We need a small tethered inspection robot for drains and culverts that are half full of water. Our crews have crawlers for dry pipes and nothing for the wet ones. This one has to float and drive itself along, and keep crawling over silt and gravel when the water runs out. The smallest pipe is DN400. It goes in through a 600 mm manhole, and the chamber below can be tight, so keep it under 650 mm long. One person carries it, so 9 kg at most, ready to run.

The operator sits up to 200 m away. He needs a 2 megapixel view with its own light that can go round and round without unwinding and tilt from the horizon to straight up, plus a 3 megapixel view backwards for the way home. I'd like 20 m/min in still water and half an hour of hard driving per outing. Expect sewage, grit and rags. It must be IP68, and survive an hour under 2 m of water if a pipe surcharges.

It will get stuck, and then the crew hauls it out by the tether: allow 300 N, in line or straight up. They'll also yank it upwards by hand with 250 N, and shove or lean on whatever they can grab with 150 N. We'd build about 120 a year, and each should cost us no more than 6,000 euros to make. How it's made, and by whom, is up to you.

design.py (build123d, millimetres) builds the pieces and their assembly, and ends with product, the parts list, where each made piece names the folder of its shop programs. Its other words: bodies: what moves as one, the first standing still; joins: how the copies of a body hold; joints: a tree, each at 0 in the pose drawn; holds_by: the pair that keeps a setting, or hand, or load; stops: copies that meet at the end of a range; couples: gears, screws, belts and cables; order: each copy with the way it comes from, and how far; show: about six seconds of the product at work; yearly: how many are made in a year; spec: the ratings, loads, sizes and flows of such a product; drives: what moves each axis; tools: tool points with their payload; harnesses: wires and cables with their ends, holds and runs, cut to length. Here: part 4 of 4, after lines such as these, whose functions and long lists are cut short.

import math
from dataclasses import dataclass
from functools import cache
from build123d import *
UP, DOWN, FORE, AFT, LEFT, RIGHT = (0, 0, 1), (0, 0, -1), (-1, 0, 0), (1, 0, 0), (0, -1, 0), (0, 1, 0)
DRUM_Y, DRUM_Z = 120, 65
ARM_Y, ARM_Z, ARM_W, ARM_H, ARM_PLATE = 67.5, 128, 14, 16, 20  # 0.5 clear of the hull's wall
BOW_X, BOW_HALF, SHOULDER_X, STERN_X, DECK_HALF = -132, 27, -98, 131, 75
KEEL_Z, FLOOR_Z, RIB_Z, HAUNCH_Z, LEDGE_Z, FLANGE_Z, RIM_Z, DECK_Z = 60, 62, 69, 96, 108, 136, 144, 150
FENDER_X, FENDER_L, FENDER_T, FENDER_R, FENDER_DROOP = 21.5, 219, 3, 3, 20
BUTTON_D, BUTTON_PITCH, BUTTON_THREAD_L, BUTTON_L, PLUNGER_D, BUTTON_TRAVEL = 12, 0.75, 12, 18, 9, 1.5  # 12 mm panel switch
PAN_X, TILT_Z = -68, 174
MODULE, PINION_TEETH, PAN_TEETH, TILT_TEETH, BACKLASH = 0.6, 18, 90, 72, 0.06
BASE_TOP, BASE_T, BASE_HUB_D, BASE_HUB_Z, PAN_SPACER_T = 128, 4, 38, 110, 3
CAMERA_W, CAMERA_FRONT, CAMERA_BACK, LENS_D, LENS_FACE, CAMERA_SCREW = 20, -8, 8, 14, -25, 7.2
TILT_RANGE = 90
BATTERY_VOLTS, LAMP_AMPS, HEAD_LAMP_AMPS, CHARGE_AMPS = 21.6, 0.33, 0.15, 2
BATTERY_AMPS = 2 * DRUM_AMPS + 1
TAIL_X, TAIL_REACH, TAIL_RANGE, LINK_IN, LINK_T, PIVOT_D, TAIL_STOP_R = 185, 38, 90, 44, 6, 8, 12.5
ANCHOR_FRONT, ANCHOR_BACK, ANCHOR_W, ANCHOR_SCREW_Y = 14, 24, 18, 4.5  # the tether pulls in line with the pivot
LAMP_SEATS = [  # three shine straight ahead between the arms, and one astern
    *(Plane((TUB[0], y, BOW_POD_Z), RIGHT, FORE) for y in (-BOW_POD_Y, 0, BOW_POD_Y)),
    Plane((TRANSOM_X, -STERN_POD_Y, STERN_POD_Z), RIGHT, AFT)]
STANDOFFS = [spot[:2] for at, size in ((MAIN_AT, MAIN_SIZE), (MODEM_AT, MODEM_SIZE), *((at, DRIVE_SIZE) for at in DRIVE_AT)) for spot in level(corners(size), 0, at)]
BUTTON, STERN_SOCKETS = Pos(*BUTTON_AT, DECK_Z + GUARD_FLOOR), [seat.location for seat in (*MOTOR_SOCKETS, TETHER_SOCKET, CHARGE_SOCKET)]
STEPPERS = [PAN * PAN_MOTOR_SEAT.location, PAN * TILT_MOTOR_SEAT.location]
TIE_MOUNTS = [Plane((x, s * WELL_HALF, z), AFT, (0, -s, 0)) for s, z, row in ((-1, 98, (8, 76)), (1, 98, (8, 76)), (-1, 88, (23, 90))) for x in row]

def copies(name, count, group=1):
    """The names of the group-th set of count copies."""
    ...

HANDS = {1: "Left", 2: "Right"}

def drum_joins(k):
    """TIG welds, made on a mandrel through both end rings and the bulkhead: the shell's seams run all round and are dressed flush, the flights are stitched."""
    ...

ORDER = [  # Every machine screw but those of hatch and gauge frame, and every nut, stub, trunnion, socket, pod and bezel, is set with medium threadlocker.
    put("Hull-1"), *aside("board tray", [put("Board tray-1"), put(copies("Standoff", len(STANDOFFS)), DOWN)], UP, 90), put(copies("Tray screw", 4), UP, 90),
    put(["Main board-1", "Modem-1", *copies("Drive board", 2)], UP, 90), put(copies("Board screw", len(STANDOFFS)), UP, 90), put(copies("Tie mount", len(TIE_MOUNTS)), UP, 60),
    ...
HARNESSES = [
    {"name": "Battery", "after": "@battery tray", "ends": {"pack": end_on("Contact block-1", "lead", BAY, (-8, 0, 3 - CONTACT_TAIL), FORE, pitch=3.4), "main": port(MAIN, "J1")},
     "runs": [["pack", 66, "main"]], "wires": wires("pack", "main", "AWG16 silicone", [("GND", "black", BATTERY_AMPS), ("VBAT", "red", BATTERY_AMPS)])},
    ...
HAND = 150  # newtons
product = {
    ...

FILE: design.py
    "joins": [
        *drum_joins(1), *drum_joins(2),
        *([standoff, "Board tray-1", "press"] for standoff in copies("Standoff", len(STANDOFFS))),  # self-clinching
        *([mount, "Hull-1", "glue"] for mount in copies("Tie mount", len(TIE_MOUNTS))), ["Battery pad-1", "Hatch-1", "glue"], ["Light seal-1", "Lens funnel-1", "glue"],  # self-adhesive
        *([f"Lamp board-{k}", f"Lamp pod-{k}", "glue"] for k in range(1, len(LAMP_SEATS) + 1)), ["Head lamp board-1", "Cradle-1", "glue"],  # thermal adhesive
        ["Rear camera-1", "Camera pod-1", "glue"], ["Slip ring rotor-1", "Pan spindle-1", "glue"], ["Lens funnel-1", "Main camera-1", "glue"],  # silicone, which yields and can be cut
        ["Tilt stop pin-1", "Cradle-1", "press"],
        *(join for k in (1, 2) for join in ([f"Pan bearing inner ring-{k}", "Pan spindle-1", "press"], [f"Tilt bearing outer ring-{k}", "Yoke-1", "press"]))],
    "joints": [
        {"name": "left drum", "type": "hinge", "on": "hull", "moves": "left drum", "at": [0, -DRUM_Y, DRUM_Z], "axis": AFT},
        {"name": "right drum", "type": "hinge", "on": "hull", "moves": "right drum", "at": [0, DRUM_Y, DRUM_Z], "axis": AFT},
        {"name": "pan", "type": "hinge", "on": "hull", "moves": "yoke", "at": [PAN_X, 0, BASE_TOP], "axis": UP},
        {"name": "tilt", "type": "hinge", "on": "yoke", "moves": "camera", "at": [PAN_X, 0, TILT_Z], "axis": RIGHT, "range": [0, TILT_RANGE]},
        {"name": "pan pinion", "type": "hinge", "on": "hull", "moves": "pan pinion", "at": list(STEPPERS[0].position), "axis": UP},
        {"name": "tilt pinion", "type": "hinge", "on": "yoke", "moves": "tilt pinion", "at": list(STEPPERS[1].position), "axis": RIGHT},
        {"name": "button", "type": "slide", "on": "hull", "moves": "button", "at": list(BUTTON.position), "axis": DOWN, "range": [0, BUTTON_TRAVEL]},
        {"name": "tail", "type": "hinge", "on": "hull", "moves": "tail", "at": [TAIL_X, 0, ARM_Z], "axis": LEFT, "range": [0, TAIL_RANGE], "holds_by": "load"}],  # the tether lifts it
    "stops": [{"joint": "tail", "at": angle, "between": ["Tail link-1", "Tail stub-3"]} for angle in (0, TAIL_RANGE)],
    "couples": [{"follows": "pan pinion", "drive": "pan", "ratio": -PAN_TEETH / PINION_TEETH, "between": ["Pinion-1", "Pan wheel-1"]},
                {"follows": "tilt pinion", "drive": "tilt", "ratio": -TILT_TEETH / PINION_TEETH, "between": ["Pinion-2", "Tilt wheel-1"]}],
    "drives": [*({"joint": f"{hand.lower()} drum", "by": [f"Drum gearbox-{k}", f"Drum motor shaft-{k}"], "rated": 3, "peak": 6, "speed": 1140} for k, hand in HANDS.items()),
               {"joint": "pan", "by": ["Stepper-1", "Stepper shaft-1"], "rated": 0.1, "peak": 0.11, "speed": 45},
               {"joint": "tilt", "by": ["Stepper-2", "Stepper shaft-2"], "rated": 0.08, "peak": 0.09, "speed": 40}],
    "tools": [{"on": "Main camera-1", "at": [PAN_X + LENS_FACE, 0, TILT_Z], "payload_kg": 0}],
    "harnesses": HARNESSES,
    "order": ORDER,
    "show": [{"move": {"button": BUTTON_TRAVEL}, "seconds": 0.2}, {"light": True, "seconds": 0.3},
             {"move": {"left drum": 540, "right drum": -540}, "seconds": 1.5, "steady": True},  # ahead
             {"move": {"left drum": 1080, "right drum": -1080, "pan": 90, "tilt": 45}, "seconds": 1.5, "steady": True},
             {"move": {"left drum": 1620, "right drum": -1260, "pan": 360, "tilt": TILT_RANGE}, "seconds": 2, "steady": True},  # steers, and scans the crown of the pipe
             {"move": {"tilt": 0, "tail": TAIL_RANGE}, "seconds": 1},  # hauled up by the tether
             {"move": {"tail": 0}, "seconds": 0.7}],
    "spec": {"grams": 7500,
             "volts": BATTERY_VOLTS, "watts": round(BATTERY_VOLTS * BATTERY_AMPS), "ip": 68,
             "loads": [{"on": "Tether anchor-1", "newtons": 300, "way": AFT, "at": [TAIL_X + ANCHOR_BACK, 0, ARM_Z]},
                       {"on": "Handle-1", "newtons": 250, "way": UP}, {"on": "Handle-1", "newtons": HAND, "way": AFT}, {"on": "Tail bar-1", "newtons": HAND, "way": DOWN},
                       {"on": "Fender-2", "newtons": HAND, "way": DOWN, "at": [FENDER_X + FENDER_L / 2 - 15, DECK_HALF + 45, DECK_Z - 7]}, {"in": "Hull-1", "bar": 0.5}]},
}
